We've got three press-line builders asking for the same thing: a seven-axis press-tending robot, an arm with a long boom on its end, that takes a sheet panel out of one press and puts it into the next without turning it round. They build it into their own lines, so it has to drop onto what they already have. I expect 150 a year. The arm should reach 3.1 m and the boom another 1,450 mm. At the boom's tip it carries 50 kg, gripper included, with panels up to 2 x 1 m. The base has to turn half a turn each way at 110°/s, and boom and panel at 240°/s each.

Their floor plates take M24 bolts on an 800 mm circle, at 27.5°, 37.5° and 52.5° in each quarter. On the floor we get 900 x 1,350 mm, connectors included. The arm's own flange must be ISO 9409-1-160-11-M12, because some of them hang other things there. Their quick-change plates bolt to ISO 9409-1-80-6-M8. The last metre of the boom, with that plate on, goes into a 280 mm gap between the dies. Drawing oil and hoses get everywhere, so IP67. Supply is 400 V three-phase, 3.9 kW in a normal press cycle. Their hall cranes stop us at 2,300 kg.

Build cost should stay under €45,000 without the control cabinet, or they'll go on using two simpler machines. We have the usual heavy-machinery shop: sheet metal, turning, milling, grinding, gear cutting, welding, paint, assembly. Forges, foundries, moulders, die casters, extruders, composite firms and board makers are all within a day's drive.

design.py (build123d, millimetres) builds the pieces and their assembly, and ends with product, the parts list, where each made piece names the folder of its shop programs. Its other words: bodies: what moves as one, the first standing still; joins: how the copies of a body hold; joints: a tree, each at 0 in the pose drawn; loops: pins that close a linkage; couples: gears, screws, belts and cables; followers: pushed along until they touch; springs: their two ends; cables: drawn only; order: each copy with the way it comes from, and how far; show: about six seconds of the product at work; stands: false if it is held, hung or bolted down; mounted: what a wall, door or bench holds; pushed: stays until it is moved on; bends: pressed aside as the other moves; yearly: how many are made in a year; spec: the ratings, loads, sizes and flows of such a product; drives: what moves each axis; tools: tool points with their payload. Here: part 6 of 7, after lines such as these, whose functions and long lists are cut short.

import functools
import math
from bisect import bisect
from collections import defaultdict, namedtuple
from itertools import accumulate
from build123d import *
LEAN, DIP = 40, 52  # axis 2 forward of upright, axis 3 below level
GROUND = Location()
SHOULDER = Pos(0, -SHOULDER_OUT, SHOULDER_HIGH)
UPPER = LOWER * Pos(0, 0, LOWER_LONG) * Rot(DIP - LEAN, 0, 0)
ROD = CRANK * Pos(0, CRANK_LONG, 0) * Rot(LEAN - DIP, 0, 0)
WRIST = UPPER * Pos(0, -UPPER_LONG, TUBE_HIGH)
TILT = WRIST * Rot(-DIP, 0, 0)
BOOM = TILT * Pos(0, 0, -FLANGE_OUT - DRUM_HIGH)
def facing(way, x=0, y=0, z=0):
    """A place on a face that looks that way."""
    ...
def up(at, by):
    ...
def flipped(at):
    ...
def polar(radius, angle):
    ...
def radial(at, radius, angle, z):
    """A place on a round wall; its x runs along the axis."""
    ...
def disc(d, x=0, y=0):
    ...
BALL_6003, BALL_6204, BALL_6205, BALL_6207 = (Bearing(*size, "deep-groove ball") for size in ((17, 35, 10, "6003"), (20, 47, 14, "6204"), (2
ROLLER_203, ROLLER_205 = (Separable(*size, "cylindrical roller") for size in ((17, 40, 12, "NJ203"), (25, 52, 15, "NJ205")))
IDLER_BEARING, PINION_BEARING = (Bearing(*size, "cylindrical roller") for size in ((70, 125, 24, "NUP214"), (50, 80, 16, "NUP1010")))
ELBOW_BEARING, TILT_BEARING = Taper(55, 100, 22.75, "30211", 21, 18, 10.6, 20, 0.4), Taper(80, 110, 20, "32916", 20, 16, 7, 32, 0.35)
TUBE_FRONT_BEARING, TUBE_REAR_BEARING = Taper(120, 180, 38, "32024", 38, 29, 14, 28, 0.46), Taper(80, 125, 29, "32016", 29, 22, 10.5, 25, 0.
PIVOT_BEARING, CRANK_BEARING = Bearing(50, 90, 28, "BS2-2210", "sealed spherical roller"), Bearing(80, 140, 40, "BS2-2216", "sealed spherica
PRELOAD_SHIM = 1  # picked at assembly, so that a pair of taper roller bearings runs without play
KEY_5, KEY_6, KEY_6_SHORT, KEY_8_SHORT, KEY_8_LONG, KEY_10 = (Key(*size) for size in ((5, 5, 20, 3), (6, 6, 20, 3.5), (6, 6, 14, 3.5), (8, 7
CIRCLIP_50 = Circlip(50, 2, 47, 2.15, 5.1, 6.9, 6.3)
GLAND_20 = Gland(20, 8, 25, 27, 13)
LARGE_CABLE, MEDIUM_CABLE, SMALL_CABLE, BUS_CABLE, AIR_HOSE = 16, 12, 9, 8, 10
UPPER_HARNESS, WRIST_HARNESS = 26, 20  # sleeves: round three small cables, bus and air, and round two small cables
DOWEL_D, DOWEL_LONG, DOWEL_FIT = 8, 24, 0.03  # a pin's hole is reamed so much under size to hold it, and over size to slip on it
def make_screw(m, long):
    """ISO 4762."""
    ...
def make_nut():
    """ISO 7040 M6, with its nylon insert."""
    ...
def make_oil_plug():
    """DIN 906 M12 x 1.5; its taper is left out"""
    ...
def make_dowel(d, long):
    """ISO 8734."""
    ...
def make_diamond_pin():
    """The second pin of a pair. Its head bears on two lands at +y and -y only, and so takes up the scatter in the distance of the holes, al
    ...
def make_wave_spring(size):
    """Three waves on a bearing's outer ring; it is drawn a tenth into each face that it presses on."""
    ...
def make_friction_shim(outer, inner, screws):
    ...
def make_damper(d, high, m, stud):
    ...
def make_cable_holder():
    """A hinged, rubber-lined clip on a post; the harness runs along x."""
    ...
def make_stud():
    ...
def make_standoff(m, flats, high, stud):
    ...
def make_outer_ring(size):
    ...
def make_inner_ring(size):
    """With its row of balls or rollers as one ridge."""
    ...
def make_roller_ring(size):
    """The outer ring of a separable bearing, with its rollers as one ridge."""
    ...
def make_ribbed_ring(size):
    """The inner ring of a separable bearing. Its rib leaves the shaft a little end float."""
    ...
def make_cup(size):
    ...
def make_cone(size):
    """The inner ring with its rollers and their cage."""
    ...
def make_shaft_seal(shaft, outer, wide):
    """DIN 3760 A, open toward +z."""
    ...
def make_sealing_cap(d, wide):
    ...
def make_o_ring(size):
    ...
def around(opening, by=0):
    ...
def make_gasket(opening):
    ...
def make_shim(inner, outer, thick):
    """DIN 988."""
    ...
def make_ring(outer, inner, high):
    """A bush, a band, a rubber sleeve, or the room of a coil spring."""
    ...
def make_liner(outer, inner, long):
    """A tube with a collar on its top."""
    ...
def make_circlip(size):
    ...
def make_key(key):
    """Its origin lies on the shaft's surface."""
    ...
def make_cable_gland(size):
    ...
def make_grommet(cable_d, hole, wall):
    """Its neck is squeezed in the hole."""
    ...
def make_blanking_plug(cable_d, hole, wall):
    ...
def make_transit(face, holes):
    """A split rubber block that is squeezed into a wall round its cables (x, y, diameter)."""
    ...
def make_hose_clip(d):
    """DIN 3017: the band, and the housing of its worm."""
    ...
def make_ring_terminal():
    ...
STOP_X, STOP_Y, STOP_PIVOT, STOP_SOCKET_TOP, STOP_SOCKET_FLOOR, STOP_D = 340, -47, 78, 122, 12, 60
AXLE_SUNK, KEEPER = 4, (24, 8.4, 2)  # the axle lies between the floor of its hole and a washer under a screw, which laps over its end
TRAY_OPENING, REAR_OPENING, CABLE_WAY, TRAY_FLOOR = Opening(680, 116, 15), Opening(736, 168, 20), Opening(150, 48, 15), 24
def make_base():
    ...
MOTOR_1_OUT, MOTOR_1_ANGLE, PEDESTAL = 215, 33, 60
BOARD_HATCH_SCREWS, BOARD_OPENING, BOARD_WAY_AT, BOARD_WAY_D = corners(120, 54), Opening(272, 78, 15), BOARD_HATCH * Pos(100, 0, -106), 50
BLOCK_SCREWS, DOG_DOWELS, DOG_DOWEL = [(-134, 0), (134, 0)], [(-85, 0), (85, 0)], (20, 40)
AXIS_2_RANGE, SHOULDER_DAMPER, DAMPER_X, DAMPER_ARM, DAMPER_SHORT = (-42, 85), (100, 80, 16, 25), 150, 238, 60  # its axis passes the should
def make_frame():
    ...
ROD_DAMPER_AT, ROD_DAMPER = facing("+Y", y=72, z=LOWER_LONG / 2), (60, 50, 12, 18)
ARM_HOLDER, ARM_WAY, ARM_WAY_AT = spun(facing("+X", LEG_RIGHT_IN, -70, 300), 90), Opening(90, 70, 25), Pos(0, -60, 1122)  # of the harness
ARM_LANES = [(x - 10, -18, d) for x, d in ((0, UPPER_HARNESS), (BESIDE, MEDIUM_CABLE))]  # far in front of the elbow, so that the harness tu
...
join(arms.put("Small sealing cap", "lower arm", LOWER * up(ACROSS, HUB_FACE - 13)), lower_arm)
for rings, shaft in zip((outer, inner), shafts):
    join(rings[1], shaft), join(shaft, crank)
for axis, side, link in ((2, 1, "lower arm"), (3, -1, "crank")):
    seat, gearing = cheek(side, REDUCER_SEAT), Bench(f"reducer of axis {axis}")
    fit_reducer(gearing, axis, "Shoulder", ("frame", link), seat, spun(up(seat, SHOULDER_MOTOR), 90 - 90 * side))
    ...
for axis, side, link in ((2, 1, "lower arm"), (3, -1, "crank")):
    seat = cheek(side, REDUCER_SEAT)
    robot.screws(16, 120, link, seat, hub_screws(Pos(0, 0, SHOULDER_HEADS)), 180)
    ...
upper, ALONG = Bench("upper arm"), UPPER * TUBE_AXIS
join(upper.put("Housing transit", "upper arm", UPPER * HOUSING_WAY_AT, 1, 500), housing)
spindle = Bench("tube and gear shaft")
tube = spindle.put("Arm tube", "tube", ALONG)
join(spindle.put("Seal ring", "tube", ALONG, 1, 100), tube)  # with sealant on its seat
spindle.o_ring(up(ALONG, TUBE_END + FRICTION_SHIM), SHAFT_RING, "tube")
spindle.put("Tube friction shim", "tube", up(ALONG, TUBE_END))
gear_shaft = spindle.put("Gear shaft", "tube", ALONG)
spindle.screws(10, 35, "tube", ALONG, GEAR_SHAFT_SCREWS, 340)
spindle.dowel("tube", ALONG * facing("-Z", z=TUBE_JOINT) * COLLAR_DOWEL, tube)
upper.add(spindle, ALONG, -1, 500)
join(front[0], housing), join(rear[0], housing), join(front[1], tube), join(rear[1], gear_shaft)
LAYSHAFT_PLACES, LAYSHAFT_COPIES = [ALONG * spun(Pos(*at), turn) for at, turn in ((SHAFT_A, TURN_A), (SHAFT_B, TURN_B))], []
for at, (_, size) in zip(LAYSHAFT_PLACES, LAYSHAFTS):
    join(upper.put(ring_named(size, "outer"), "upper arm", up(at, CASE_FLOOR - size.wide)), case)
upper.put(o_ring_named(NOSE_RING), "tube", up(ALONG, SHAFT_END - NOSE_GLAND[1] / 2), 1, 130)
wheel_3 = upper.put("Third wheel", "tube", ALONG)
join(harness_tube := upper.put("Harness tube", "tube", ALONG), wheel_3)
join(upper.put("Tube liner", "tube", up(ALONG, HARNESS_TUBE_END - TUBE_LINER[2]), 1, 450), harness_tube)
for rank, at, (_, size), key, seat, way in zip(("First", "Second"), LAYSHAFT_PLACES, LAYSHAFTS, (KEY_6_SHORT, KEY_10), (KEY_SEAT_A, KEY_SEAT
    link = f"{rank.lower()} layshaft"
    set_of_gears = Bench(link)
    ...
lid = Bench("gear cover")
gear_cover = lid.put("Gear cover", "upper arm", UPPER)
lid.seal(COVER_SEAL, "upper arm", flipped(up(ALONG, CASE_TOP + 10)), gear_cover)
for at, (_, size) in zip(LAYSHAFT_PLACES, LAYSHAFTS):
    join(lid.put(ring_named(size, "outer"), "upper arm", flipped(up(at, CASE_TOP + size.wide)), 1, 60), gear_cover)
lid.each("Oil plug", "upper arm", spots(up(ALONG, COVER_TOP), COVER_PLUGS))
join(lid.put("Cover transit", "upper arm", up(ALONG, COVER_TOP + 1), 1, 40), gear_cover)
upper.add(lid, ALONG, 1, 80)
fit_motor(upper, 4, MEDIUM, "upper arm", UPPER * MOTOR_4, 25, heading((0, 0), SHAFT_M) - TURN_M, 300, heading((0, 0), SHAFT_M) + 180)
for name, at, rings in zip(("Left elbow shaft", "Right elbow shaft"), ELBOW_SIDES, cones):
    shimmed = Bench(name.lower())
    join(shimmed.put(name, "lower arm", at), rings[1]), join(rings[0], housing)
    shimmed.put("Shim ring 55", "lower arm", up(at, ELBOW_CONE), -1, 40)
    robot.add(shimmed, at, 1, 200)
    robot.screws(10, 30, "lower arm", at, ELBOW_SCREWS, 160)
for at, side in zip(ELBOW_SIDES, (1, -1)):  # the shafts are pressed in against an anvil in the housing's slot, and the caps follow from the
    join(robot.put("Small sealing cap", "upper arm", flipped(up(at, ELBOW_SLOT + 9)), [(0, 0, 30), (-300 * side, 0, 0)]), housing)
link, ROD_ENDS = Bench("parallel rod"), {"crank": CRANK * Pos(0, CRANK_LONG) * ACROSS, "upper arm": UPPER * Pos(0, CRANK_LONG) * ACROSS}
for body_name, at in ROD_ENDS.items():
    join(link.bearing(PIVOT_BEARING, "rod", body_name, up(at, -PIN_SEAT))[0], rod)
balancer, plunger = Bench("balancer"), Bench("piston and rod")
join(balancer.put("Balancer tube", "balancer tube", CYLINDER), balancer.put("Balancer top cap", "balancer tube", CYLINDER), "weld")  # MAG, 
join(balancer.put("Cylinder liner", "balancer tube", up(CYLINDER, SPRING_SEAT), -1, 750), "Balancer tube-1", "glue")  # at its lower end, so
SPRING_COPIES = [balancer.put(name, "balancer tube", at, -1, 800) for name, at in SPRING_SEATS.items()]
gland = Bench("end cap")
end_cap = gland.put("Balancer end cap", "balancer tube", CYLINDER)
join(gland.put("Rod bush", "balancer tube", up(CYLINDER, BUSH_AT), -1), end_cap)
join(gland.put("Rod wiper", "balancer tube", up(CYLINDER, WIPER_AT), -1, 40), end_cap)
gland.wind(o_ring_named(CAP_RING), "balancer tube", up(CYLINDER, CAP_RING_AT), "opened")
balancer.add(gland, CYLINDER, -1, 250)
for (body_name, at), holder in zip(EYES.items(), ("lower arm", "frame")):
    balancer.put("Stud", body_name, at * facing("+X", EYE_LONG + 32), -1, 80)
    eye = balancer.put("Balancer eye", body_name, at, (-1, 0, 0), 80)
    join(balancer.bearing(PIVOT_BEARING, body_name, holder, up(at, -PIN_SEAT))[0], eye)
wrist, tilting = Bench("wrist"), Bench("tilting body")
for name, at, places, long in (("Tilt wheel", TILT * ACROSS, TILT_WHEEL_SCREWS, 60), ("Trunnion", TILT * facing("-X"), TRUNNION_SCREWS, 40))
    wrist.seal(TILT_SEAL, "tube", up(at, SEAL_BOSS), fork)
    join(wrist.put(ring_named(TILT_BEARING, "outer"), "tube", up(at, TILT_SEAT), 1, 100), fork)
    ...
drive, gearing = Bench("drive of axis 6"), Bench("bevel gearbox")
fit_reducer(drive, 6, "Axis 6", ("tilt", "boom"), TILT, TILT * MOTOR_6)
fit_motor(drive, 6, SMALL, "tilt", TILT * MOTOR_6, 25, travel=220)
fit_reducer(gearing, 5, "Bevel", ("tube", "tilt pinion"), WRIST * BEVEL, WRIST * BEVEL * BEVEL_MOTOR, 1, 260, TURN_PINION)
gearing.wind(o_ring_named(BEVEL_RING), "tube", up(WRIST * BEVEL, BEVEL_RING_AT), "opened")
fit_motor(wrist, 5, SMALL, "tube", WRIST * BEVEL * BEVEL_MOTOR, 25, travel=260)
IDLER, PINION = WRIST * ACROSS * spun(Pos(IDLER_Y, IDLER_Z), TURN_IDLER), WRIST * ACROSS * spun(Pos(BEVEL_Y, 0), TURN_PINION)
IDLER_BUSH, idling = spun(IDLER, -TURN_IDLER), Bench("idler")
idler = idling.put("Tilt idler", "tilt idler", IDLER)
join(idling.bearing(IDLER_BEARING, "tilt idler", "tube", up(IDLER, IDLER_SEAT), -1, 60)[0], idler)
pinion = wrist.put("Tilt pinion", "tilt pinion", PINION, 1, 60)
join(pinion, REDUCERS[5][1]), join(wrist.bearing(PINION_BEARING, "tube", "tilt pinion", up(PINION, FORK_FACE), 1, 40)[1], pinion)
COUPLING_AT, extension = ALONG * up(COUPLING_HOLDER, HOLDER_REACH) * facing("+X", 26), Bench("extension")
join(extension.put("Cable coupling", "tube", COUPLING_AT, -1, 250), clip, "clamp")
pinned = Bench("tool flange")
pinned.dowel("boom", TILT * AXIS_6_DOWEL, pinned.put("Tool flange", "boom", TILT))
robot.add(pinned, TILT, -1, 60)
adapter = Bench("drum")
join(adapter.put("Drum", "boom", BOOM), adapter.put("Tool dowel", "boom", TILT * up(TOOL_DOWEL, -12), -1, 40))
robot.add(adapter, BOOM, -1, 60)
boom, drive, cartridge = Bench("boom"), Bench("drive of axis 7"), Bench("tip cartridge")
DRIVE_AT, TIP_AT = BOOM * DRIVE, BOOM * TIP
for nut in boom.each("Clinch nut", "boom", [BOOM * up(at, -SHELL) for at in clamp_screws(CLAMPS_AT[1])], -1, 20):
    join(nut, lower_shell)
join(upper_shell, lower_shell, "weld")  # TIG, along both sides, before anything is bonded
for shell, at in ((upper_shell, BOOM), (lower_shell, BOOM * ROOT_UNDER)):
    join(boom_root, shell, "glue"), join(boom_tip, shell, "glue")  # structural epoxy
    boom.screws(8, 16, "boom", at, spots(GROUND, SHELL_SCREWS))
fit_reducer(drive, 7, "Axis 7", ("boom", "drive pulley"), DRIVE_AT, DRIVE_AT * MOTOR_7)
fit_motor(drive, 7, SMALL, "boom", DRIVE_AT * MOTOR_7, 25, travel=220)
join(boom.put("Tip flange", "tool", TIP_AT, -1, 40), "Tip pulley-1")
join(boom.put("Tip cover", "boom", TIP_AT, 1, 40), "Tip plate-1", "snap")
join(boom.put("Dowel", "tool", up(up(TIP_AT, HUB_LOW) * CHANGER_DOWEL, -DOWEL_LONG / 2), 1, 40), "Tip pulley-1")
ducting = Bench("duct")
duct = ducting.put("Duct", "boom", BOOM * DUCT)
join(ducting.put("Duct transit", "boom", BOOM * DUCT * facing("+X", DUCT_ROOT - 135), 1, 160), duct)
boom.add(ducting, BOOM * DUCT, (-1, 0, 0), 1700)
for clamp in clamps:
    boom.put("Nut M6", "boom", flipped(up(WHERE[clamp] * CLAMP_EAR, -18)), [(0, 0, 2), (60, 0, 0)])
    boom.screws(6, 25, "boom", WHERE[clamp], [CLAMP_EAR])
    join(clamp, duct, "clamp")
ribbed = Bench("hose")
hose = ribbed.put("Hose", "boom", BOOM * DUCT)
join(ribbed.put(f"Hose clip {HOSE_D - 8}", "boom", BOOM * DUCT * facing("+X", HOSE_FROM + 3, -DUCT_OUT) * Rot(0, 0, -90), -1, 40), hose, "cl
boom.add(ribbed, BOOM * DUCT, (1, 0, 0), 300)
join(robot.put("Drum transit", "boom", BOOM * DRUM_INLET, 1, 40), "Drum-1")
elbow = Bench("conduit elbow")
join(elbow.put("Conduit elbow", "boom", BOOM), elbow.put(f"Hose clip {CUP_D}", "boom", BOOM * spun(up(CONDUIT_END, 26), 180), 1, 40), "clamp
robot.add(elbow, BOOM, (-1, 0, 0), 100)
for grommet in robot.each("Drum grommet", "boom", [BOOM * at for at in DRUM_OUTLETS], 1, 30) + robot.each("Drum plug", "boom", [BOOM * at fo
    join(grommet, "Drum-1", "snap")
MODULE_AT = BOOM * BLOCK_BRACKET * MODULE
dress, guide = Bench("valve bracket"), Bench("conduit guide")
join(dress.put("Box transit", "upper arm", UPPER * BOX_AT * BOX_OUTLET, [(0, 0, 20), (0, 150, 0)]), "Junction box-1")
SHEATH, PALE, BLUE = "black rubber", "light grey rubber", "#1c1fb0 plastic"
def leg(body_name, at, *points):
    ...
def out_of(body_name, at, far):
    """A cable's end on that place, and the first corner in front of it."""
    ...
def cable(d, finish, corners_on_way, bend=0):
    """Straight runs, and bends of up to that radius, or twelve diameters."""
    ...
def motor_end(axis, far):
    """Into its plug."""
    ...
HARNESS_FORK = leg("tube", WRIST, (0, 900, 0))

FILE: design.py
cable(SMALL_CABLE, SHEATH, HARNESS_FORK + leg("tube", WRIST, (0, 850, 0), (30, 740, 40), (60, 630, 30)) + motor_end(5, 31))
cable(SMALL_CABLE, SHEATH, HARNESS_FORK + leg("tube", WRIST, (0, 850, 0)) + out_of("tube", COUPLING_AT, PLUG_LONG + 30)[::-1])
cable(SMALL_CABLE, SHEATH, out_of("tube", flipped(COUPLING_AT), COUPLING_LONG + 20) + leg("tube", WRIST, (-65, 590, 0), (-67, 368, 0), (-86, 321, 0), (-90, 281, 0), (-110, 236, 0), (-122, 160, 30), (-132, 0, 0))
      + leg("tilt", TILT, (-92, 0, -7), (-64, 0, -7), (-64, 0, 80)) + motor_end(6, 35))

# Conduit, drum, duct and tool
CONDUIT_MOUTH, CONDUIT_BEND = HOLDERS_Y[0] + HOLDER_THICK / 2, 400


def in_conduit(u=0, v=0):
    return leg("upper arm", UPPER * Pos(u, 0, v), (GUIDE_X, -730, CONDUIT_HIGH), (70, -1215, 725), (-420, -1340, 620)) + leg("boom", BOOM * CONDUIT_END, (v, u, 80))


def to_drum(u, v):
    """Side by side with the others, from the conduit's mouth into the drum."""
    return leg("upper arm", UPPER, (GUIDE_X + u, CONDUIT_MOUTH - 20, CONDUIT_HIGH + v)) + in_conduit(u, v) + leg("boom", BOOM, *[(x, u, ELBOW_HIGH + v) for x in (-138, -111, -90, -67)])


def to_tool(side):
    """Down the drum, through duct and hose, and in one short bend to the fixed ring of the rotary feed-through."""
    wide = DUCT_OUT / math.cos(math.radians(HOSE_SWEEP / 8))
    return (leg("boom", BOOM * TOOL_WAY, (76, side, 40), (77, side, 2), (114, side, -38))
            + leg("boom", BOOM * up(DUCT, side), (DUCT_ROOT - 100, 0), *[bend[:2] for bend in DUCT_BENDS], *[polar(wide, HOSE_SWEEP * k / 8 - 90) for k in (1, 3, 5, 7)])
            + leg("boom", BOOM * up(HOSE_END, side), (24, -DUCT_OUT), (60, -DUCT_OUT))
            + out_of("boom", TIP_AT * radial(GROUND, SWIVEL_R, 100 + side, HUB_LOW + sum(SWIVEL_RING) / 2), 95)[::-1])


def to_block(outlet):
    return leg("boom", BOOM * outlet, (0, 0, -25), (0, 0, -10), (0, 0, 2), (0, 0, 11)) + leg("boom", MODULE_AT, (1 - BLOCK_WIDE / 2, outlet.position.Z, 14))


cable(CONDUIT_D, "black plastic", leg("upper arm", UPPER, (GUIDE_X, CONDUIT_MOUTH, CONDUIT_HIGH)) + in_conduit() + leg("boom", BOOM * CONDUIT_END, (0, 0, 10)), CONDUIT_BEND)
BOX_FRONT = [leg("upper arm", UPPER * BOX_AT * BOX_OUTLET, (x, y, -14), (x, y, 10), (x, y, 34)) for x, y, _ in BOX_LANES]
TO_MOUTH = leg("upper arm", UPPER, (-38, 240, 500), (GUIDE_X, 140, CONDUIT_HIGH))
INTO_DRUM = [to_drum(u, v) for u, v, _ in DRUM_LANES]
cable(SMALL_CABLE, SHEATH, BOX_FRONT[0] + TO_MOUTH + INTO_DRUM[0] + motor_end(7, 24), CONDUIT_BEND)
cable(DRUM_GROMMET[0], SHEATH, BOX_FRONT[1] + TO_MOUTH + INTO_DRUM[1] + leg("boom", BOOM, (-60, 62, 135), (10, 76, DRUM_ROW_HIGH[2])) + to_block(DRUM_OUTLETS[1]), CONDUIT_BEND)
cable(DRUM_GROMMET[0], SHEATH, to_block(DRUM_OUTLETS[0])[::-1] + leg("boom", BOOM, (10, 76, DRUM_ROW_HIGH[1]), (-60, 62, 82), (*polar(80, 195), 82)) + to_tool(DUCT_LANES[0][1]))
for x, into_drum, (_, side, d) in zip((20, -14), INTO_DRUM[2:], DUCT_LANES[1:]):  # the first valve switches the gripper's air; the second locks and frees the changer, through a twin hose
    cable(d, BLUE, out_of("upper arm", UPPER * VALVE_AT * Pos(x, -41, 40), 30) + TO_MOUTH[1:] + into_drum + to_tool(side), CONDUIT_BEND)

for _, side, d in DUCT_LANES:  # from the feed-through's core to the changer, which turns with it
    cable(d, BLUE if d > 6 else SHEATH, leg("tool", TIP_AT * Rot(0, 0, 100 + 2 * side), (SWIVEL_CORE, 0, CHANGER_AT + 7), (CHANGER_PORT - 8, 0, CHANGER_AT - 6)))

# Air: from the junction box through the shut-off valve and the filter to the valves. The pressure switch watches their supply, behind the filter.
cable(8, BLUE, leg("upper arm", UPPER * BOX_AT, (-64, 88, BOX_SIZE[2])) + out_of("upper arm", UPPER * SHUT_OFF_AT * facing("+X", 48, 0, 24), 33)[::-1])
cable(26, BLUE, leg("upper arm", UPPER * SHUT_OFF_AT, (-48, 0, 24)) + leg("upper arm", UPPER * FILTER_AT, (-30, 72, FILTER_PORT + 40), (0, 44, FILTER_PORT + 8)))
cable(24, BLUE, out_of("upper arm", UPPER * FILTER_AT * facing("-Y", 0, -44, FILTER_PORT), 93) + leg("upper arm", UPPER * VALVE_AT * VALVE_INLET, (0, 0, 0)))
cable(6, BLUE, leg("upper arm", UPPER * VALVE_AT, (10, -50, 12)) + leg("upper arm", UPPER * SWITCH_AT, (30, 28, 12)))
for front, at in zip(BOX_FRONT[2:], (VALVE_AT * facing("-Y", 60, -50, 25), SWITCH_AT * facing("+X", 50, 0, 25))):
    cable(4, SHEATH, front + out_of("upper arm", UPPER * at, 25)[::-1])
for hole in LAMP_THREADS:
    cable(3, SHEATH, leg("upper arm", UPPER * BOX_AT * hole.at, (0, 0, -BOX_LID), (0, 0, -50), (0, -56, -50)))

for motor in MOTORS.values():  # the leads of winding, brake and resolver
    m, on, at = motor["motor"], motor["on"], motor["at"]
    mouth, way_up, high = leg(on, at * lid_entry(m), (0, 0, -30 if m is LARGE else -17), (0, 0, SOCKET_HIGH)), polar(m.stator / 2 + 4.5, -m.tie_angle), m.long - 17
    cable(3, "orange plastic", leg(on, at, (*polar(m.stator / 2 - 3, -m.tie_angle), m.stack_high), (*way_up, m.stack_high + 12), (*way_up, high)) + mouth)
    cable(2, "red plastic", leg(on, at, (*polar(m.brake / 2 - 8, 35), m.resolver_low - 2), (*polar(m.brake / 2 - 8, 35), high)) + mouth)
    cable(2, "white plastic", leg(on, at, (RESOLVER_D / 2, 0, m.resolver_low + 3), (26, 0, m.resolver_low + 3))[:1 + (m is LARGE)] + leg(on, at * lid_entry(m), (0, 0, -19), (0, 0, SOCKET_HIGH)))


if __name__ == "__main__":
    assembly = Compound(children=[
        *[at * piece for piece in [make_base()] for at in PLACES["Base"]],  # Base
        *[at * piece for piece in [make_cable_sleeve()] for at in PLACES["Cable sleeve"]],  # Cable sleeve
        *[at * piece for piece in [make_liner(*SLEEVE_LINER)] for at in PLACES["Sleeve liner"]],  # Sleeve liner
        *[at * piece for piece in [make_stop_pin()] for at in PLACES["Stop pin"]],  # Stop pin
        *[at * piece for piece in [make_stop_axle()] for at in PLACES["Stop axle"]],  # Stop axle
        *[at * piece for piece in [make_ring(*KEEPER)] for at in PLACES["Keeper washer"]],  # Keeper washer
        *[at * piece for piece in [make_ring(STOP_D, 0, STOP_PAD)] for at in PLACES["Stop pad"]],  # Stop pad
        *[at * piece for piece in [make_tray_transit()] for at in PLACES["Tray transit"]],  # Tray transit
        *[at * piece for piece in [make_ring_terminal()] for at in PLACES["Earth terminal"]],  # Earth terminal
        *[at * piece for piece in [make_frame()] for at in PLACES["Frame"]],  # Frame
        *[at * piece for piece in [make_shaft_seal(*SLEEVE_SEAL)] for at in PLACES["Shaft seal 120"]],  # Shaft seal 120
        *[at * piece for piece in [make_cheek_transit()] for at in PLACES["Cheek transit"]],  # Cheek transit
        *[at * piece for piece in [make_cable_holder()] for at in PLACES["Cable holder"]],  # Cable holder
        *[at * piece for piece in [make_turret_case()] for at in PLACES["Turret case"]],  # Turret case
        *[at * piece for piece in [make_turret_output()] for at in PLACES["Turret output"]],  # Turret output
        *[at * piece for piece in [make_input_gear(LARGE, PEDESTAL)] for at in PLACES["Turret input"]],  # Turret input
        *[at * piece for piece in [make_o_ring(TURRET_RINGS[0][1])] for at in PLACES["O-ring 492x4"]],  # O-ring 492x4
        *[at * piece for piece in [make_o_ring(TURRET_RINGS[1][1])] for at in PLACES["O-ring 210x5"]],  # O-ring 210x5
        *[at * piece for piece in [make_oil_plug()] for at in PLACES["Oil plug"]],  # Oil plug
        *[at * piece for piece in [make_motor_flange(LARGE)] for at in PLACES["Large motor flange"]],  # Large motor flange
        *[at * piece for piece in [make_shaft_seal(*MOTOR_SEALS[LARGE])] for at in PLACES["Shaft seal 35"]],  # Shaft seal 35
        *[at * piece for piece in [make_outer_ring(BALL_6207)] for at in PLACES["Bearing 6207 outer ring"]],  # Bearing 6207 outer ring
        *[at * piece for piece in [make_inner_ring(BALL_6207)] for at in PLACES["Bearing 6207 inner ring"]],  # Bearing 6207 inner ring
        *[at * piece for piece in [make_motor_shaft(LARGE)] for at in PLACES["Large motor shaft"]],  # Large motor shaft
        *[at * piece for piece in [make_motor_housing(LARGE)] for at in PLACES["Large motor housing"]],  # Large motor housing
        *[at * piece for piece in [make_stator(LARGE)] for at in PLACES["Large stator"]],  # Large stator
        *[at * piece for piece in [make_rotor(LARGE)] for at in PLACES["Large rotor"]],  # Large rotor
        *[at * piece for piece in [make_outer_ring(BALL_6205)] for at in PLACES["Bearing 6205 outer ring"]],  # Bearing 6205 outer ring
        *[at * piece for piece in [make_inner_ring(BALL_6205)] for at in PLACES["Bearing 6205 inner ring"]],  # Bearing 6205 inner ring
        *[at * piece for piece in [make_wave_spring(LARGE.rear)] for at in PLACES["Large wave spring"]],  # Large wave spring
        *[at * piece for piece in [make_motor_shield(LARGE)] for at in PLACES["Large motor shield"]],  # Large motor shield
        *[at * piece for piece in [make_key(KEY_8_SHORT)] for at in PLACES["Key 8x7x20"]],  # Key 8x7x20
        *[at * piece for piece in [make_brake_body(LARGE)] for at in PLACES["Large brake body"]],  # Large brake body
        *[at * piece for piece in [make_brake_disc(LARGE)] for at in PLACES["Large brake disc"]],  # Large brake disc
        *[at * piece for piece in [make_resolver_stator()] for at in PLACES["Resolver stator"]],  # Resolver stator
        *[at * piece for piece in [make_resolver_rotor()] for at in PLACES["Resolver rotor"]],  # Resolver rotor
        *[at * piece for piece in [make_motor_lid(LARGE)] for at in PLACES["Large motor lid"]],  # Large motor lid
        *[at * piece for piece in [make_motor_socket()] for at in PLACES["Motor socket"]],  # Motor socket
        *[at * piece for piece in [make_motor_plug()] for at in PLACES["Motor plug"]],  # Motor plug
        *[at * piece for piece in [make_o_ring(LARGE.o_ring)] for at in PLACES["O-ring 135x3"]],  # O-ring 135x3
        *[at * piece for piece in [make_key(KEY_8_LONG)] for at in PLACES["Key 8x7x40"]],  # Key 8x7x40
        *[at * piece for piece in [make_dowel(*DOG_DOWEL)] for at in PLACES["Dog dowel"]],  # Dog dowel
        *[at * piece for piece in [make_stop_block()] for at in PLACES["Stop block"]],  # Stop block
        *[at * piece for piece in [make_stop_dog()] for at in PLACES["Stop dog"]],  # Stop dog
        *[at * piece for piece in [make_connector_plate()] for at in PLACES["Connector plate"]],  # Connector plate
        *[at * piece for piece in [make_gasket(REAR_OPENING)] for at in PLACES["Panel gasket"]],  # Panel gasket
        *[at * piece for piece in [make_connector(CONNECTORS["Power connector"][0])] for at in PLACES["Power connector"]],  # Power connector
        *[at * piece for piece in [make_connector(CONNECTORS["Signal connector"][0])] for at in PLACES["Signal connector"]],  # Signal connector
        *[at * piece for piece in [make_air_inlet()] for at in PLACES["Air inlet"]],  # Air inlet
        *[at * piece for piece in [make_button_cap()] for at in PLACES["Button cap"]],  # Button cap
        *[at * piece for piece in [make_button_guard()] for at in PLACES["Button guard"]],  # Button guard
        *[at * piece for piece in [make_light_pipe()] for at in PLACES["Light pipe"]],  # Light pipe
        *[at * piece for piece in [make_standoff(4, 7, STANDOFF_HIGH, 4)] for at in PLACES["Board standoff"]],  # Board standoff
        *[at * piece for piece in [make_board(BRAKE_BOARD)] for at in PLACES["Brake release board"]],  # Brake release board
        *[at * piece for piece in [make_tray_hatch()] for at in PLACES["Tray hatch"]],  # Tray hatch
        *[at * piece for piece in [make_gasket(TRAY_OPENING)] for at in PLACES["Tray gasket"]],  # Tray gasket
        *[at * piece for piece in [make_board_hatch()] for at in PLACES["Board hatch"]],  # Board hatch
        *[at * piece for piece in [make_gasket(BOARD_OPENING)] for at in PLACES["Hatch gasket"]],  # Hatch gasket
        *[at * piece for piece in [make_board(MEASURING_BOARD)] for at in PLACES["Measurement board"]],  # Measurement board
        *[at * piece for piece in [make_battery()] for at in PLACES["Battery"]],  # Battery
        *[at * piece for piece in [make_lower_arm()] for at in PLACES["Lower arm"]],  # Lower arm
        *[at * piece for piece in [make_damper(*ROD_DAMPER)] for at in PLACES["Rod damper"]],  # Rod damper
        *[at * piece for piece in [make_transit(around(ARM_WAY, 2), ARM_LANES)] for at in PLACES["Arm transit"]],  # Arm transit
        *[at * piece for piece in [make_sealing_cap(CRANK_BEARING.outer, 12)] for at in PLACES["Large sealing cap"]],  # Large sealing cap
        *[at * piece for piece in [make_outer_ring(CRANK_BEARING)] for at in PLACES["Bearing BS2-2216 outer ring"]],  # Bearing BS2-2216 outer ring
        *[at * piece for piece in [make_inner_ring(CRANK_BEARING)] for at in PLACES["Bearing BS2-2216 inner ring"]],  # Bearing BS2-2216 inner ring
        *[at * piece for piece in [make_crank()] for at in PLACES["Crank"]],  # Crank
        *[at * piece for piece in [make_outer_crank_shaft()] for at in PLACES["Outer crank shaft"]],  # Outer crank shaft
        *[at * piece for piece in [make_inner_crank_shaft()] for at in PLACES["Inner crank shaft"]],  # Inner crank shaft
        *[at * piece for piece in [make_outer_ring(PIVOT_BEARING)] for at in PLACES["Bearing BS2-2210 outer ring"]],  # Bearing BS2-2210 outer ring
        *[at * piece for piece in [make_inner_ring(PIVOT_BEARING)] for at in PLACES["Bearing BS2-2210 inner ring"]],  # Bearing BS2-2210 inner ring
        *[at * piece for piece in [make_shim(50, 62, SHIM)] for at in PLACES["Support ring"]],  # Support ring
        *[at * piece for piece in [make_circlip(CIRCLIP_50)] for at in PLACES["Circlip 50"]],  # Circlip 50
        *[at * piece for piece in [make_sealing_cap(PIVOT_BEARING.outer, 8)] for at in PLACES["Small sealing cap"]],  # Small sealing cap
        *[at * piece for piece in [make_shoulder_case()] for at in PLACES["Shoulder case"]],  # Shoulder case
        *[at * piece for piece in [make_shoulder_output()] for at in PLACES["Shoulder output"]],  # Shoulder output
        *[at * piece for piece in [make_input_gear(LARGE)] for at in PLACES["Shoulder input"]],  # Shoulder input
        *[at * piece for piece in [make_o_ring(SHOULDER_RING)] for at in PLACES["O-ring 340x5"]],  # O-ring 340x5
        *[at * piece for piece in [make_o_ring(HUB_RINGS[0])] for at in PLACES["O-ring 220x4"]],  # O-ring 220x4
        *[at * piece for piece in [make_o_ring(HUB_RINGS[1])] for at in PLACES["O-ring 300x4"]],  # O-ring 300x4
        *[at * piece for piece in [make_shoulder_cover()] for at in PLACES["Shoulder cover"]],  # Shoulder cover
        *[at * piece for piece in [make_damper(*SHOULDER_DAMPER)] for at in PLACES["Shoulder damper"]],  # Shoulder damper
        *[at * piece for piece in [make_arm_housing()] for at in PLACES["Arm housing"]],  # Arm housing
        *[at * piece for piece in [make_transit(around(HOUSING_WAY, 2), [(0, 0, UPPER_HARNESS)])] for at in PLACES["Housing transit"]],  # Housing transit
        *[at * piece for piece in [make_housing_hatch()] for at in PLACES["Housing hatch"]],  # Housing hatch
        *[at * piece for piece in [make_cup(TUBE_FRONT_BEARING)] for at in PLACES["Bearing 32024 outer ring"]],  # Bearing 32024 outer ring
        *[at * piece for piece in [make_cone(TUBE_FRONT_BEARING)] for at in PLACES["Bearing 32024 inner ring"]],  # Bearing 32024 inner ring
        *[at * piece for piece in [make_shaft_seal(*TUBE_SEAL)] for at in PLACES["Shaft seal 150"]],  # Shaft seal 150
        *[at * piece for piece in [make_arm_tube()] for at in PLACES["Arm tube"]],  # Arm tube
        *[at * piece for piece in [make_seal_ring()] for at in PLACES["Seal ring"]],  # Seal ring
        *[at * piece for piece in [make_o_ring(SHAFT_RING)] for at in PLACES["O-ring 77x3"]],  # O-ring 77x3
        *[at * piece for piece in [make_friction_shim(116, 83.5, GEAR_SHAFT_SCREWS)] for at in PLACES["Tube friction shim"]],  # Tube friction shim
        *[at * piece for piece in [make_gear_shaft()] for at in PLACES["Gear shaft"]],  # Gear shaft
        *[at * piece for piece in [make_dowel(DOWEL_D, DOWEL_LONG)] for at in PLACES["Dowel"]],  # Dowel
        *[at * piece for piece in [make_diamond_pin()] for at in PLACES["Diamond pin"]],  # Diamond pin
        *[at * piece for piece in [make_cup(TUBE_REAR_BEARING)] for at in PLACES["Bearing 32016 outer ring"]],  # Bearing 32016 outer ring
        *[at * piece for piece in [make_cone(TUBE_REAR_BEARING)] for at in PLACES["Bearing 32016 inner ring"]],  # Bearing 32016 inner ring
        *[at * piece for piece in [make_shim(80, 100, PRELOAD_SHIM)] for at in PLACES["Shim ring 80"]],  # Shim ring 80
        *[at * piece for piece in [make_gear_case()] for at in PLACES["Gear case"]],  # Gear case
        *[at * piece for piece in [make_roller_ring(ROLLER_203)] for at in PLACES["Bearing NJ203 outer ring"]],  # Bearing NJ203 outer ring
        *[at * piece for piece in [make_ribbed_ring(ROLLER_203)] for at in PLACES["Bearing NJ203 inner ring"]],  # Bearing NJ203 inner ring
        *[at * piece for piece in [make_roller_ring(ROLLER_205)] for at in PLACES["Bearing NJ205 outer ring"]],  # Bearing NJ205 outer ring
        *[at * piece for piece in [make_ribbed_ring(ROLLER_205)] for at in PLACES["Bearing NJ205 inner ring"]],  # Bearing NJ205 inner ring
        *[at * piece for piece in [make_friction_shim(78, HARNESS_SEAT, WHEEL_SCREWS)] for at in PLACES["Axis 4 friction shim"]],  # Axis 4 friction shim
        *[at * piece for piece in [make_third_wheel()] for at in PLACES["Third wheel"]],  # Third wheel
        *[at * piece for piece in [make_harness_tube()] for at in PLACES["Harness tube"]],  # Harness tube
        *[at * piece for piece in [make_o_ring(NOSE_RING)] for at in PLACES["O-ring 45.5x2"]],  # O-ring 45.5x2
        *[at * piece for piece in [make_liner(*TUBE_LINER)] for at in PLACES["Tube liner"]],  # Tube liner
        *[at * piece for piece in [make_first_layshaft()] for at in PLACES["First layshaft"]],  # First layshaft
        *[at * piece for piece in [make_key(KEY_6_SHORT)] for at in PLACES["Key 6x6x14"]],  # Key 6x6x14
        *[at * piece for piece in [make_first_wheel()] for at in PLACES["First wheel"]],  # First wheel
        *[at * piece for piece in [make_second_layshaft()] for at in PLACES["Second layshaft"]],  # Second layshaft
        *[at * piece for piece in [make_key(KEY_10)] for at in PLACES["Key 10x8x28"]],  # Key 10x8x28
        *[at * piece for piece in [make_second_wheel()] for at in PLACES["Second wheel"]],  # Second wheel
        *[at * piece for piece in [make_gear_cover()] for at in PLACES["Gear cover"]],  # Gear cover
        *[at * piece for piece in [make_transit(disc(COVER_WAY_D + 4), [(0, 0, WRIST_HARNESS)])] for at in PLACES["Cover transit"]],  # Cover transit
        *[at * piece for piece in [make_shaft_seal(*COVER_SEAL)] for at in PLACES["Shaft seal 50"]],  # Shaft seal 50
        *[at * piece for piece in [make_motor_flange(MEDIUM)] for at in PLACES["Medium motor flange"]],  # Medium motor flange
        *[at * piece for piece in [make_shaft_seal(*MOTOR_SEALS[MEDIUM])] for at in PLACES["Shaft seal 25"]],  # Shaft seal 25
        *[at * piece for piece in [make_motor_shaft(MEDIUM)] for at in PLACES["Medium motor shaft"]],  # Medium motor shaft
        *[at * piece for piece in [make_motor_housing(MEDIUM)] for at in PLACES["Medium motor housing"]],  # Medium motor housing
        *[at * piece for piece in [make_stator(MEDIUM)] for at in PLACES["Medium stator"]],  # Medium stator
        *[at * piece for piece in [make_rotor(MEDIUM)] for at in PLACES["Medium rotor"]],  # Medium rotor
        *[at * piece for piece in [make_outer_ring(BALL_6204)] for at in PLACES["Bearing 6204 outer ring"]],  # Bearing 6204 outer ring
        *[at * piece for piece in [make_inner_ring(BALL_6204)] for at in PLACES["Bearing 6204 inner ring"]],  # Bearing 6204 inner ring
        *[at * piece for piece in [make_wave_spring(MEDIUM.rear)] for at in PLACES["Medium wave spring"]],  # Medium wave spring
        *[at * piece for piece in [make_motor_shield(MEDIUM)] for at in PLACES["Medium motor shield"]],  # Medium motor shield
        *[at * piece for piece in [make_key(KEY_6)] for at in PLACES["Key 6x6x20"]],  # Key 6x6x20
        *[at * piece for piece in [make_brake_body(MEDIUM)] for at in PLACES["Medium brake body"]],  # Medium brake body
        *[at * piece for piece in [make_brake_disc(MEDIUM)] for at in PLACES["Medium brake disc"]],  # Medium brake disc
        *[at * piece for piece in [make_motor_lid(MEDIUM)] for at in PLACES["Medium motor lid"]],  # Medium motor lid
        *[at * piece for piece in [make_cable_gland(GLAND_20)] for at in PLACES["Cable gland M20"]],  # Cable gland M20
        *[at * piece for piece in [make_o_ring(MEDIUM.o_ring)] for at in PLACES["O-ring 115x3"]],  # O-ring 115x3
        *[at * piece for piece in [make_cup(ELBOW_BEARING)] for at in PLACES["Bearing 30211 outer ring"]],  # Bearing 30211 outer ring
        *[at * piece for piece in [make_cone(ELBOW_BEARING)] for at in PLACES["Bearing 30211 inner ring"]],  # Bearing 30211 inner ring
        *[at * piece for piece in [make_shaft_seal(*ELBOW_SEAL)] for at in PLACES["Shaft seal 70"]],  # Shaft seal 70
        *[at * piece for piece in [make_elbow_shaft(True)] for at in PLACES["Left elbow shaft"]],  # Left elbow shaft
        *[at * piece for piece in [make_shim(55, 68, PRELOAD_SHIM)] for at in PLACES["Shim ring 55"]],  # Shim ring 55
        *[at * piece for piece in [make_elbow_shaft(False)] for at in PLACES["Right elbow shaft"]],  # Right elbow shaft
        *[at * piece for piece in [make_parallel_rod()] for at in PLACES["Parallel rod"]],  # Parallel rod
        *[at * piece for piece in [make_rod_pin()] for at in PLACES["Rod pin"]],  # Rod pin
        *[at * piece for piece in [make_rod_pin_cap()] for at in PLACES["Rod pin cap"]],  # Rod pin cap
        *[at * piece for piece in [make_balancer_tube()] for at in PLACES["Balancer tube"]],  # Balancer tube
        *[at * piece for piece in [make_balancer_top_cap()] for at in PLACES["Balancer top cap"]],  # Balancer top cap
        *[at * piece for piece in [make_piston_rod()] for at in PLACES["Piston rod"]],  # Piston rod
        *[at * piece for piece in [make_piston()] for at in PLACES["Piston"]],  # Piston
        *[at * piece for piece in [make_ring(*GUIDE_BAND)] for at in PLACES["Guide band"]],  # Guide band
        *[at * piece for piece in [make_spring(OUTER_SPRING)] for at in PLACES["Outer spring"]],  # Outer spring
        *[at * piece for piece in [make_spring(INNER_SPRING)] for at in PLACES["Inner spring"]],  # Inner spring
        *[at * piece for piece in [make_balancer_end_cap()] for at in PLACES["Balancer end cap"]],  # Balancer end cap
        *[at * piece for piece in [make_ring(*ROD_BUSH)] for at in PLACES["Rod bush"]],  # Rod bush
        *[at * piece for piece in [make_vent()] for at in PLACES["Vent"]],  # Vent
        *[at * piece for piece in [make_ring(*CYLINDER_LINER)] for at in PLACES["Cylinder liner"]],  # Cylinder liner
        *[at * piece for piece in [make_spring_guide()] for at in PLACES["Spring guide"]],  # Spring guide
        *[at * piece for piece in [make_wiper(*ROD_WIPER)] for at in PLACES["Rod wiper"]],  # Rod wiper
        *[at * piece for piece in [make_o_ring(CAP_RING)] for at in PLACES["O-ring 175x3"]],  # O-ring 175x3
        *[at * piece for piece in [make_stud()] for at in PLACES["Stud"]],  # Stud
        *[at * piece for piece in [make_balancer_eye()] for at in PLACES["Balancer eye"]],  # Balancer eye
        *[at * piece for piece in [make_foot_pin()] for at in PLACES["Foot pin"]],  # Foot pin
        *[at * piece for piece in [make_eye_washer()] for at in PLACES["Eye washer"]],  # Eye washer
        *[at * piece for piece in [make_wrist_fork()] for at in PLACES["Wrist fork"]],  # Wrist fork
        *[at * piece for piece in [make_bevel_case()] for at in PLACES["Bevel case"]],  # Bevel case
        *[at * piece for piece in [make_bevel_output()] for at in PLACES["Bevel output"]],  # Bevel output
        *[at * piece for piece in [make_input_gear(SMALL)] for at in PLACES["Bevel input"]],  # Bevel input
        *[at * piece for piece in [make_o_ring(BEVEL_RING)] for at in PLACES["O-ring 139x3"]],  # O-ring 139x3
        *[at * piece for piece in [make_motor_flange(SMALL)] for at in PLACES["Small motor flange"]],  # Small motor flange
        *[at * piece for piece in [make_shaft_seal(*MOTOR_SEALS[SMALL])] for at in PLACES["Shaft seal 20"]],  # Shaft seal 20
        *[at * piece for piece in [make_motor_shaft(SMALL)] for at in PLACES["Small motor shaft"]],  # Small motor shaft
        *[at * piece for piece in [make_motor_housing(SMALL)] for at in PLACES["Small motor housing"]],  # Small motor housing
        *[at * piece for piece in [make_stator(SMALL)] for at in PLACES["Small stator"]],  # Small stator
        *[at * piece for piece in [make_rotor(SMALL)] for at in PLACES["Small rotor"]],  # Small rotor
        *[at * piece for piece in [make_outer_ring(BALL_6003)] for at in PLACES["Bearing 6003 outer ring"]],  # Bearing 6003 outer ring
        *[at * piece for piece in [make_inner_ring(BALL_6003)] for at in PLACES["Bearing 6003 inner ring"]],  # Bearing 6003 inner ring
        *[at * piece for piece in [make_wave_spring(SMALL.rear)] for at in PLACES["Small wave spring"]],  # Small wave spring
        *[at * piece for piece in [make_motor_shield(SMALL)] for at in PLACES["Small motor shield"]],  # Small motor shield
        *[at * piece for piece in [make_key(KEY_5)] for at in PLACES["Key 5x5x20"]],  # Key 5x5x20
        *[at * piece for piece in [make_brake_body(SMALL)] for at in PLACES["Small brake body"]],  # Small brake body
        *[at * piece for piece in [make_brake_disc(SMALL)] for at in PLACES["Small brake disc"]],  # Small brake disc
        *[at * piece for piece in [make_motor_lid(SMALL)] for at in PLACES["Small motor lid"]],  # Small motor lid
        *[at * piece for piece in [make_o_ring(SMALL.o_ring)] for at in PLACES["O-ring 85x3"]],  # O-ring 85x3
        *[at * piece for piece in [make_tilt_body()] for at in PLACES["Tilt body"]],  # Tilt body
        *[at * piece for piece in [make_axis_6_case()] for at in PLACES["Axis 6 case"]],  # Axis 6 case
        *[at * piece for piece in [make_axis_6_output()] for at in PLACES["Axis 6 output"]],  # Axis 6 output
        *[at * piece for piece in [make_input_gear(SMALL)] for at in PLACES["Axis 6 input"]],  # Axis 6 input
        *[at * piece for piece in [make_cover(TILT_CAP)] for at in PLACES["Tilt cap"]],  # Tilt cap
        *[at * piece for piece in [make_buffer()] for at in PLACES["Buffer"]],  # Buffer
        *[at * piece for piece in [make_shaft_seal(*TILT_SEAL)] for at in PLACES["Shaft seal 80"]],  # Shaft seal 80
        *[at * piece for piece in [make_cup(TILT_BEARING)] for at in PLACES["Bearing 32916 outer ring"]],  # Bearing 32916 outer ring
        *[at * piece for piece in [make_cone(TILT_BEARING)] for at in PLACES["Bearing 32916 inner ring"]],  # Bearing 32916 inner ring
        *[at * piece for piece in [make_friction_shim(78, TRUNNION_PILOT, TILT_WHEEL_SCREWS)] for at in PLACES["Axis 5 friction shim"]],  # Axis 5 friction shim
        *[at * piece for piece in [make_tilt_wheel()] for at in PLACES["Tilt wheel"]],  # Tilt wheel
        *[at * piece for piece in [make_trunnion()] for at in PLACES["Trunnion"]],  # Trunnion
        *[at * piece for piece in [make_tilt_idler()] for at in PLACES["Tilt idler"]],  # Tilt idler
        *[at * piece for piece in [make_outer_ring(IDLER_BEARING)] for at in PLACES["Bearing NUP214 outer ring"]],  # Bearing NUP214 outer ring
        *[at * piece for piece in [make_inner_ring(IDLER_BEARING)] for at in PLACES["Bearing NUP214 inner ring"]],  # Bearing NUP214 inner ring
        *[at * piece for piece in [make_idler_bush()] for at in PLACES["Idler bush"]],  # Idler bush
        *[at * piece for piece in [make_idler_hub()] for at in PLACES["Idler hub"]],  # Idler hub
        *[at * piece for piece in [make_tilt_pinion()] for at in PLACES["Tilt pinion"]],  # Tilt pinion
        *[at * piece for piece in [make_outer_ring(PINION_BEARING)] for at in PLACES["Bearing NUP1010 outer ring"]],  # Bearing NUP1010 outer ring
        *[at * piece for piece in [make_inner_ring(PINION_BEARING)] for at in PLACES["Bearing NUP1010 inner ring"]],  # Bearing NUP1010 inner ring
        *[at * piece for piece in [make_cover(LEFT_COVER)] for at in PLACES["Left wrist cover"]],  # Left wrist cover

        *[at * piece for piece in [make_cover(RIGHT_COVER)] for at in PLACES["Right wrist cover"]],  # Right wrist cover
        *[at * piece for piece in [make_arm_extension()] for at in PLACES["Arm extension"]],  # Arm extension
        *[at * piece for piece in [make_coupling()] for at in PLACES["Cable coupling"]],  # Cable coupling
        *[at * piece for piece in [make_tool_flange()] for at in PLACES["Tool flange"]],  # Tool flange
        *[at * piece for piece in [make_drum()] for at in PLACES["Drum"]],  # Drum
        *[at * piece for piece in [make_dowel(12, 24)] for at in PLACES["Tool dowel"]],  # Tool dowel
        *[at * piece for piece in [make_boom_shell(True)] for at in PLACES["Lower boom shell"]],  # Lower boom shell
        *[at * piece for piece in [make_clinch_nut()] for at in PLACES["Clinch nut"]],  # Clinch nut
        *[at * piece for piece in [make_boom_post()] for at in PLACES["Boom post"]],  # Boom post
        *[at * piece for piece in [make_boom_shell(False)] for at in PLACES["Upper boom shell"]],  # Upper boom shell
        *[at * piece for piece in [make_boom_root()] for at in PLACES["Boom root"]],  # Boom root
        *[at * piece for piece in [make_boom_tip()] for at in PLACES["Boom tip"]],  # Boom tip
        *[at * piece for piece in [make_axis_7_case()] for at in PLACES["Axis 7 case"]],  # Axis 7 case
        *[at * piece for piece in [make_axis_7_output()] for at in PLACES["Axis 7 output"]],  # Axis 7 output
        *[at * piece for piece in [make_input_gear(SMALL)] for at in PLACES["Axis 7 input"]],  # Axis 7 input
        *[at * piece for piece in [make_drive_flange()] for at in PLACES["Drive flange"]],  # Drive flange
        *[at * piece for piece in [make_drive_pulley()] for at in PLACES["Drive pulley"]],  # Drive pulley
        *[at * piece for piece in [make_nut_bar()] for at in PLACES["Nut bar"]],  # Nut bar
        *[at * piece for piece in [make_shaft_seal(*TIP_SEAL)] for at in PLACES["Shaft seal 110"]],  # Shaft seal 110
        *[at * piece for piece in [make_tip_plate()] for at in PLACES["Tip plate"]],  # Tip plate
        *[at * piece for piece in [make_tip_bearing_ring(True)] for at in PLACES["Tip bearing outer ring"]],  # Tip bearing outer ring
        *[at * piece for piece in [make_tip_bearing_ring(False)] for at in PLACES["Tip bearing inner ring"]],  # Tip bearing inner ring
        *[at * piece for piece in [make_tip_pulley()] for at in PLACES["Tip pulley"]],  # Tip pulley
        *[at * piece for piece in [make_tip_flange()] for at in PLACES["Tip flange"]],  # Tip flange
        *[at * piece for piece in [make_o_ring(TIP_RING)] for at in PLACES["O-ring 141x2"]],  # O-ring 141x2
        *[at * piece for piece in [make_tip_cover()] for at in PLACES["Tip cover"]],  # Tip cover
        *[at * piece for piece in [make_belt()] for at in PLACES["Belt"]],  # Belt
        *[at * piece for piece in [make_root_cover()] for at in PLACES["Root cover"]],  # Root cover
        *[at * piece for piece in [make_tool_changer()] for at in PLACES["Tool changer"]],  # Tool changer
        *[at * piece for piece in [make_swivel_ring()] for at in PLACES["Feed-through ring"]],  # Feed-through ring
        *[at * piece for piece in [make_swivel_core()] for at in PLACES["Feed-through core"]],  # Feed-through core
        *[at * piece for piece in [make_duct_clamp(CLAMPS_AT[0])] for at in PLACES["Root duct clamp"]],  # Root duct clamp
        *[at * piece for piece in [make_duct_clamp(CLAMPS_AT[1])] for at in PLACES["Middle duct clamp"]],  # Middle duct clamp
        *[at * piece for piece in [make_duct_clamp(CLAMPS_AT[2])] for at in PLACES["Tip duct clamp"]],  # Tip duct clamp
        *[at * piece for piece in [make_duct()] for at in PLACES["Duct"]],  # Duct
        *[at * piece for piece in [make_transit(disc(DUCT_D - 4), DUCT_LANES)] for at in PLACES["Duct transit"]],  # Duct transit
        *[at * piece for piece in [make_nut()] for at in PLACES["Nut M6"]],  # Nut M6
        *[at * piece for piece in [make_hose()] for at in PLACES["Hose"]],  # Hose
        *[at * piece for piece in [make_hose_clip(HOSE_D - 8)] for at in PLACES["Hose clip 80"]],  # Hose clip 80
        *[at * piece for piece in [make_hose_end()] for at in PLACES["Hose end"]],  # Hose end
        *[at * piece for piece in [make_standoff(8, 13, 25, 14)] for at in PLACES["Boom stud"]],  # Boom stud
        *[at * piece for piece in [make_conduit_elbow()] for at in PLACES["Conduit elbow"]],  # Conduit elbow
        *[at * piece for piece in [make_hose_clip(CUP_D)] for at in PLACES["Hose clip 72"]],  # Hose clip 72
        *[at * piece for piece in [make_grommet(*DRUM_GROMMET)] for at in PLACES["Drum grommet"]],  # Drum grommet
        *[at * piece for piece in [make_blanking_plug(*DRUM_GROMMET)] for at in PLACES["Drum plug"]],  # Drum plug
        *[at * piece for piece in [make_transit(disc(INLET_D + 3), [(-v, -u, d) for u, v, d in DRUM_LANES])] for at in PLACES["Drum transit"]],  # Drum transit
        *[at * piece for piece in [make_block_bracket()] for at in PLACES["Block bracket"]],  # Block bracket
        *[at * piece for piece in [make_connector_block()] for at in PLACES["Connector block"]],  # Connector block
        *[at * piece for piece in [make_socket_cap()] for at in PLACES["Socket cap"]],  # Socket cap
        *[at * piece for piece in [make_dress_bracket()] for at in PLACES["Dress bracket"]],  # Dress bracket
        *[at * piece for piece in [make_guide_rod()] for at in PLACES["Guide rod"]],  # Guide rod
        *[at * piece for piece in [make_conduit_holder()] for at in PLACES["Conduit holder"]],  # Conduit holder
        *[at * piece for piece in [make_junction_box()] for at in PLACES["Junction box"]],  # Junction box
        *[at * piece for piece in [make_junction_lid()] for at in PLACES["Junction lid"]],  # Junction lid
        *[at * piece for piece in [make_transit(disc(INLET_D + 3), BOX_LANES)] for at in PLACES["Box transit"]],  # Box transit
        *[at * piece for piece in [make_lamp()] for at in PLACES["Lamp"]],  # Lamp
        *[at * piece for piece in [make_filter()] for at in PLACES["Filter"]],  # Filter
        *[at * piece for piece in [make_pressure_switch()] for at in PLACES["Pressure switch"]],  # Pressure switch
        *[at * piece for piece in [make_valve_unit()] for at in PLACES["Valve unit"]],  # Valve unit
        *[at * piece for piece in [make_shut_off_valve()] for at in PLACES["Shut-off valve"]],  # Shut-off valve
        *[at * piece for piece in [make_shut_off_lever()] for at in PLACES["Shut-off lever"]],  # Shut-off lever
        *[at * piece for piece in [make_screw(4, 8)] for at in PLACES["Screw M4x8"]],  # Screw M4x8
        *[at * piece for piece in [make_screw(4, 12)] for at in PLACES["Screw M4x12"]],  # Screw M4x12
        *[at * piece for piece in [make_screw(4, 20)] for at in PLACES["Screw M4x20"]],  # Screw M4x20
        *[at * piece for piece in [make_screw(4, 45)] for at in PLACES["Screw M4x45"]],  # Screw M4x45
        *[at * piece for piece in [make_screw(5, 10)] for at in PLACES["Screw M5x10"]],  # Screw M5x10
        *[at * piece for piece in [make_screw(5, 12)] for at in PLACES["Screw M5x12"]],  # Screw M5x12
        *[at * piece for piece in [make_screw(5, 20)] for at in PLACES["Screw M5x20"]],  # Screw M5x20
        *[at * piece for piece in [make_screw(5, 25)] for at in PLACES["Screw M5x25"]],  # Screw M5x25
        *[at * piece for piece in [make_screw(5, 45)] for at in PLACES["Screw M5x45"]],  # Screw M5x45
        *[at * piece for piece in [make_screw(5, 55)] for at in PLACES["Screw M5x55"]],  # Screw M5x55
        *[at * piece for piece in [make_screw(6, 10)] for at in PLACES["Screw M6x10"]],  # Screw M6x10
        *[at * piece for piece in [make_screw(6, 12)] for at in PLACES["Screw M6x12"]],  # Screw M6x12
        *[at * piece for piece in [make_screw(6, 16)] for at in PLACES["Screw M6x16"]],  # Screw M6x16
        *[at * piece for piece in [make_screw(6, 20)] for at in PLACES["Screw M6x20"]],  # Screw M6x20
        *[at * piece for piece in [make_screw(6, 25)] for at in PLACES["Screw M6x25"]],  # Screw M6x25
        *[at * piece for piece in [make_screw(6, 30)] for at in PLACES["Screw M6x30"]],  # Screw M6x30
        *[at * piece for piece in [make_screw(6, 35)] for at in PLACES["Screw M6x35"]],  # Screw M6x35
        *[at * piece for piece in [make_screw(6, 45)] for at in PLACES["Screw M6x45"]],  # Screw M6x45
        *[at * piece for piece in [make_screw(6, 65)] for at in PLACES["Screw M6x65"]],  # Screw M6x65
        *[at * piece for piece in [make_screw(8, 16)] for at in PLACES["Screw M8x16"]],  # Screw M8x16
        *[at * piece for piece in [make_screw(8, 20)] for at in PLACES["Screw M8x20"]],  # Screw M8x20
        *[at * piece for piece in [make_screw(8, 25)] for at in PLACES["Screw M8x25"]],  # Screw M8x25
        *[at * piece for piece in [make_screw(8, 30)] for at in PLACES["Screw M8x30"]],  # Screw M8x30
        *[at * piece for piece in [make_screw(8, 35)] for at in PLACES["Screw M8x35"]],  # Screw M8x35
        *[at * piece for piece in [make_screw(8, 40)] for at in PLACES["Screw M8x40"]],  # Screw M8x40
        *[at * piece for piece in [make_screw(8, 55)] for at in PLACES["Screw M8x55"]],  # Screw M8x55
        *[at * piece for piece in [make_screw(8, 65)] for at in PLACES["Screw M8x65"]],  # Screw M8x65
        *[at * piece for piece in [make_screw(8, 80)] for at in PLACES["Screw M8x80"]],  # Screw M8x80
        *[at * piece for piece in [make_screw(10, 20)] for at in PLACES["Screw M10x20"]],  # Screw M10x20
        *[at * piece for piece in [make_screw(10, 25)] for at in PLACES["Screw M10x25"]],  # Screw M10x25
        *[at * piece for piece in [make_screw(10, 30)] for at in PLACES["Screw M10x30"]],  # Screw M10x30
        *[at * piece for piece in [make_screw(10, 35)] for at in PLACES["Screw M10x35"]],  # Screw M10x35
        *[at * piece for piece in [make_screw(10, 40)] for at in PLACES["Screw M10x40"]],  # Screw M10x40
        *[at * piece for piece in [make_screw(10, 50)] for at in PLACES["Screw M10x50"]],  # Screw M10x50
        *[at * piece for piece in [make_screw(10, 60)] for at in PLACES["Screw M10x60"]],  # Screw M10x60
        *[at * piece for piece in [make_screw(12, 16)] for at in PLACES["Screw M12x16"]],  # Screw M12x16
        *[at * piece for piece in [make_screw(12, 30)] for at in PLACES["Screw M12x30"]],  # Screw M12x30
        *[at * piece for piece in [make_screw(12, 35)] for at in PLACES["Screw M12x35"]],  # Screw M12x35
        *[at * piece for piece in [make_screw(12, 50)] for at in PLACES["Screw M12x50"]],  # Screw M12x50
        *[at * piece for piece in [make_screw(12, 55)] for at in PLACES["Screw M12x55"]],  # Screw M12x55
        *[at * piece for piece in [make_screw(16, 35)] for at in PLACES["Screw M16x35"]],  # Screw M16x35
        *[at * piece for piece in [make_screw(16, 45)] for at in PLACES["Screw M16x45"]],  # Screw M16x45
        *[at * piece for piece in [make_screw(16, 55)] for at in PLACES["Screw M16x55"]],  # Screw M16x55
        *[at * piece for piece in [make_screw(16, 65)] for at in PLACES["Screw M16x65"]],  # Screw M16x65
        *[at * piece for piece in [make_screw(16, 120)] for at in PLACES["Screw M16x120"]],  # Screw M16x120
        *[at * piece for piece in [make_screw(20, 55)] for at in PLACES["Screw M20x55"]],  # Screw M20x55
    ])


def hinge(name, on, moves, at, travel=None, **more):
    return {"name": name, "type": "hinge", "on": on, "moves": moves, "at": xyz(at), "axis": pointing(at)} | ({"range": list(travel)} if travel else {}) | more


def gear_pair(follows, drive, small, large, between):
    return {"follows": follows, "drive": drive, "ratio": -large.teeth / small.teeth, "between": between}


def reduction(axis, drive, sign):
    return {"follows": f"rotor {axis}", "drive": drive, "ratio": sign * RATIOS[axis], "between": [REDUCERS[axis][2], REDUCERS[axis][1]], "unit": True}


# Rated and peak torque in N m after the gearing, the lesser of what motor and gears bear, and degrees a second.
# The balancer takes 1210 N m off axis 2 at 20 degrees, 2680 at 40 and 5850 at 85. Axis 6 lifts nothing while the boom lies level, as it does at work; the controller allows it 30 degrees of tilt.
RATINGS = {1: (4900, 12250, 110), 2: (7000, 14000, 130), 3: (7000, 14000, 130), 4: (2000, 4000, 150), 5: (1350, 2400, 120), 6: (590, 1500, 240), 7: (400, 800, 240)}
(SHAFT_1, WHEEL_A), (SHAFT_2, WHEEL_B) = LAYSHAFT_COPIES

product = {
    "name": "Seven-axis press-tending robot",
    "yearly": 150,
    "pieces": PIECES,
    "bodies": dict(BODIES),
    "joins": JOINS,

    "joints": [
        hinge("axis 1", "base", "frame", Pos(0, 0, TURRET_RIBS), (-180, 180)),
        hinge("axis 2", "frame", "lower arm", SHOULDER * ACROSS, [end - LEAN for end in AXIS_2_RANGE], after={"axis 3": -30}),  # the arms stay 20 to 160 degrees apart
        hinge("axis 3", "frame", "crank", SHOULDER * ACROSS, (-20 - DIP, 120 - DIP), after={"axis 2": 10}),
        hinge("elbow", "lower arm", "upper arm", UPPER * ACROSS),
        hinge("rod", "crank", "rod", ROD * ACROSS),
        hinge("axis 4", "upper arm", "tube", ALONG, (-300, 300)),  # with the conduit fitted, the controller keeps axes 4 and 6 together within 160 degrees, which its 400 mm of slack allow
        hinge("axis 5", "tube", "tilt", WRIST * ACROSS, (DIP - 210, DIP + 30)),
        hinge("axis 6", "tilt", "boom", up(TILT, AXIS_6_HEADS), (-300, 300)),
        hinge("axis 7", "boom", "tool", up(TIP_AT, TIP_BEARING_LOW), (-180, 180)),
        hinge("balancer foot", "frame", "balancer rod", BALANCER * ACROSS),
        {"name": "balancer stroke", "type": "slide", "on": "balancer rod", "moves": "balancer tube", "at": xyz(up(CYLINDER, BUSH_AT)), "axis": pointing(BALANCER),
         "range": [math.floor(balancer_long(0) - balancer_long(LEAN)), math.ceil(balancer_long(85) - balancer_long(LEAN))]},
        hinge("stop pin", "base", "stop pin", STOP * ACROSS, (-STOP_SWING, STOP_SWING)),
        hinge("shut-off lever", "upper arm", "shut-off lever", UPPER * SHUT_OFF_AT * STEM, (-90, 0), holds_by=["Shut-off valve-1", "Shut-off lever-1"]),  # open as drawn
        hinge("first layshaft", "upper arm", "first layshaft", up(LAYSHAFT_PLACES[0], CASE_FLOOR)),
        hinge("second layshaft", "upper arm", "second layshaft", up(LAYSHAFT_PLACES[1], CASE_FLOOR)),
        hinge("tilt idler", "tube", "tilt idler", up(IDLER, TILT_IDLER.low)),
        hinge("tilt pinion", "tube", "tilt pinion", up(PINION, BEVEL_SEAT)),
        hinge("drive pulley", "boom", "drive pulley", up(DRIVE_AT, AXIS_7_OUTPUT)),
        *[hinge(f"rotor {axis}", motor["on"], f"rotor {axis}", motor["at"]) for axis, motor in MOTORS.items()],
    ],
    "loops": [{"between": ["rod", "upper arm"], "at": xyz(ROD_ENDS["upper arm"]), "axis": [1, 0, 0]},
              {"between": ["balancer tube", "lower arm"], "at": xyz(CYLINDER), "axis": [1, 0, 0]}],
    "couples": [
        reduction(1, "axis 1", 1), reduction(2, "axis 2", -1), reduction(3, "axis 3", 1),
        gear_pair("second layshaft", "axis 4", PINION_3, WHEEL_3, [SHAFT_2, wheel_3]),
        gear_pair("first layshaft", "second layshaft", PINION_2, WHEEL_2, [SHAFT_1, WHEEL_B]),
        {"follows": "rotor 4", "drive": "first layshaft", "ratio": WHEEL_1.teeth / PINION_1.teeth, "between": [MOTORS[4]["shaft"], WHEEL_A]},
        gear_pair("tilt idler", "axis 5", TILT_IDLER, TILT_WHEEL, [idler, "Tilt wheel-1"]),
        gear_pair("tilt pinion", "tilt idler", TILT_PINION, TILT_IDLER, [pinion, idler]),
        reduction(5, "tilt pinion", 1), reduction(6, "axis 6", -1),
        {"follows": "drive pulley", "drive": "axis 7", "between": ["Drive pulley-1", "Tip pulley-1"], "belt": "Belt-1"},
        reduction(7, "drive pulley", -1),
    ],
    "followers": [{"joint": "stop pin", "between": [stop_pin, "Stop dog-1"], "pushed": True}],
    "bends": [["Stop pad-1", stop_pin]],
    "springs": [{"copy": copy, "from": ["balancer tube", xyz(WHERE[copy])], "to": ["balancer rod", xyz(up(BALANCER, PISTON_AT))]} for copy in SPRING_COPIES],
    "drives": [{"joint": f"axis {axis}", "by": MOTORS[axis]["by"], "rated": rated, "peak": peak, "speed": speed, "brake": True} for axis, (rated, peak, speed) in RATINGS.items()],
    "tools": [{"on": "Tool changer-1", "at": xyz(up(TIP_AT, CHANGER_AT - CHANGER_HIGH)), "payload_kg": 50}],
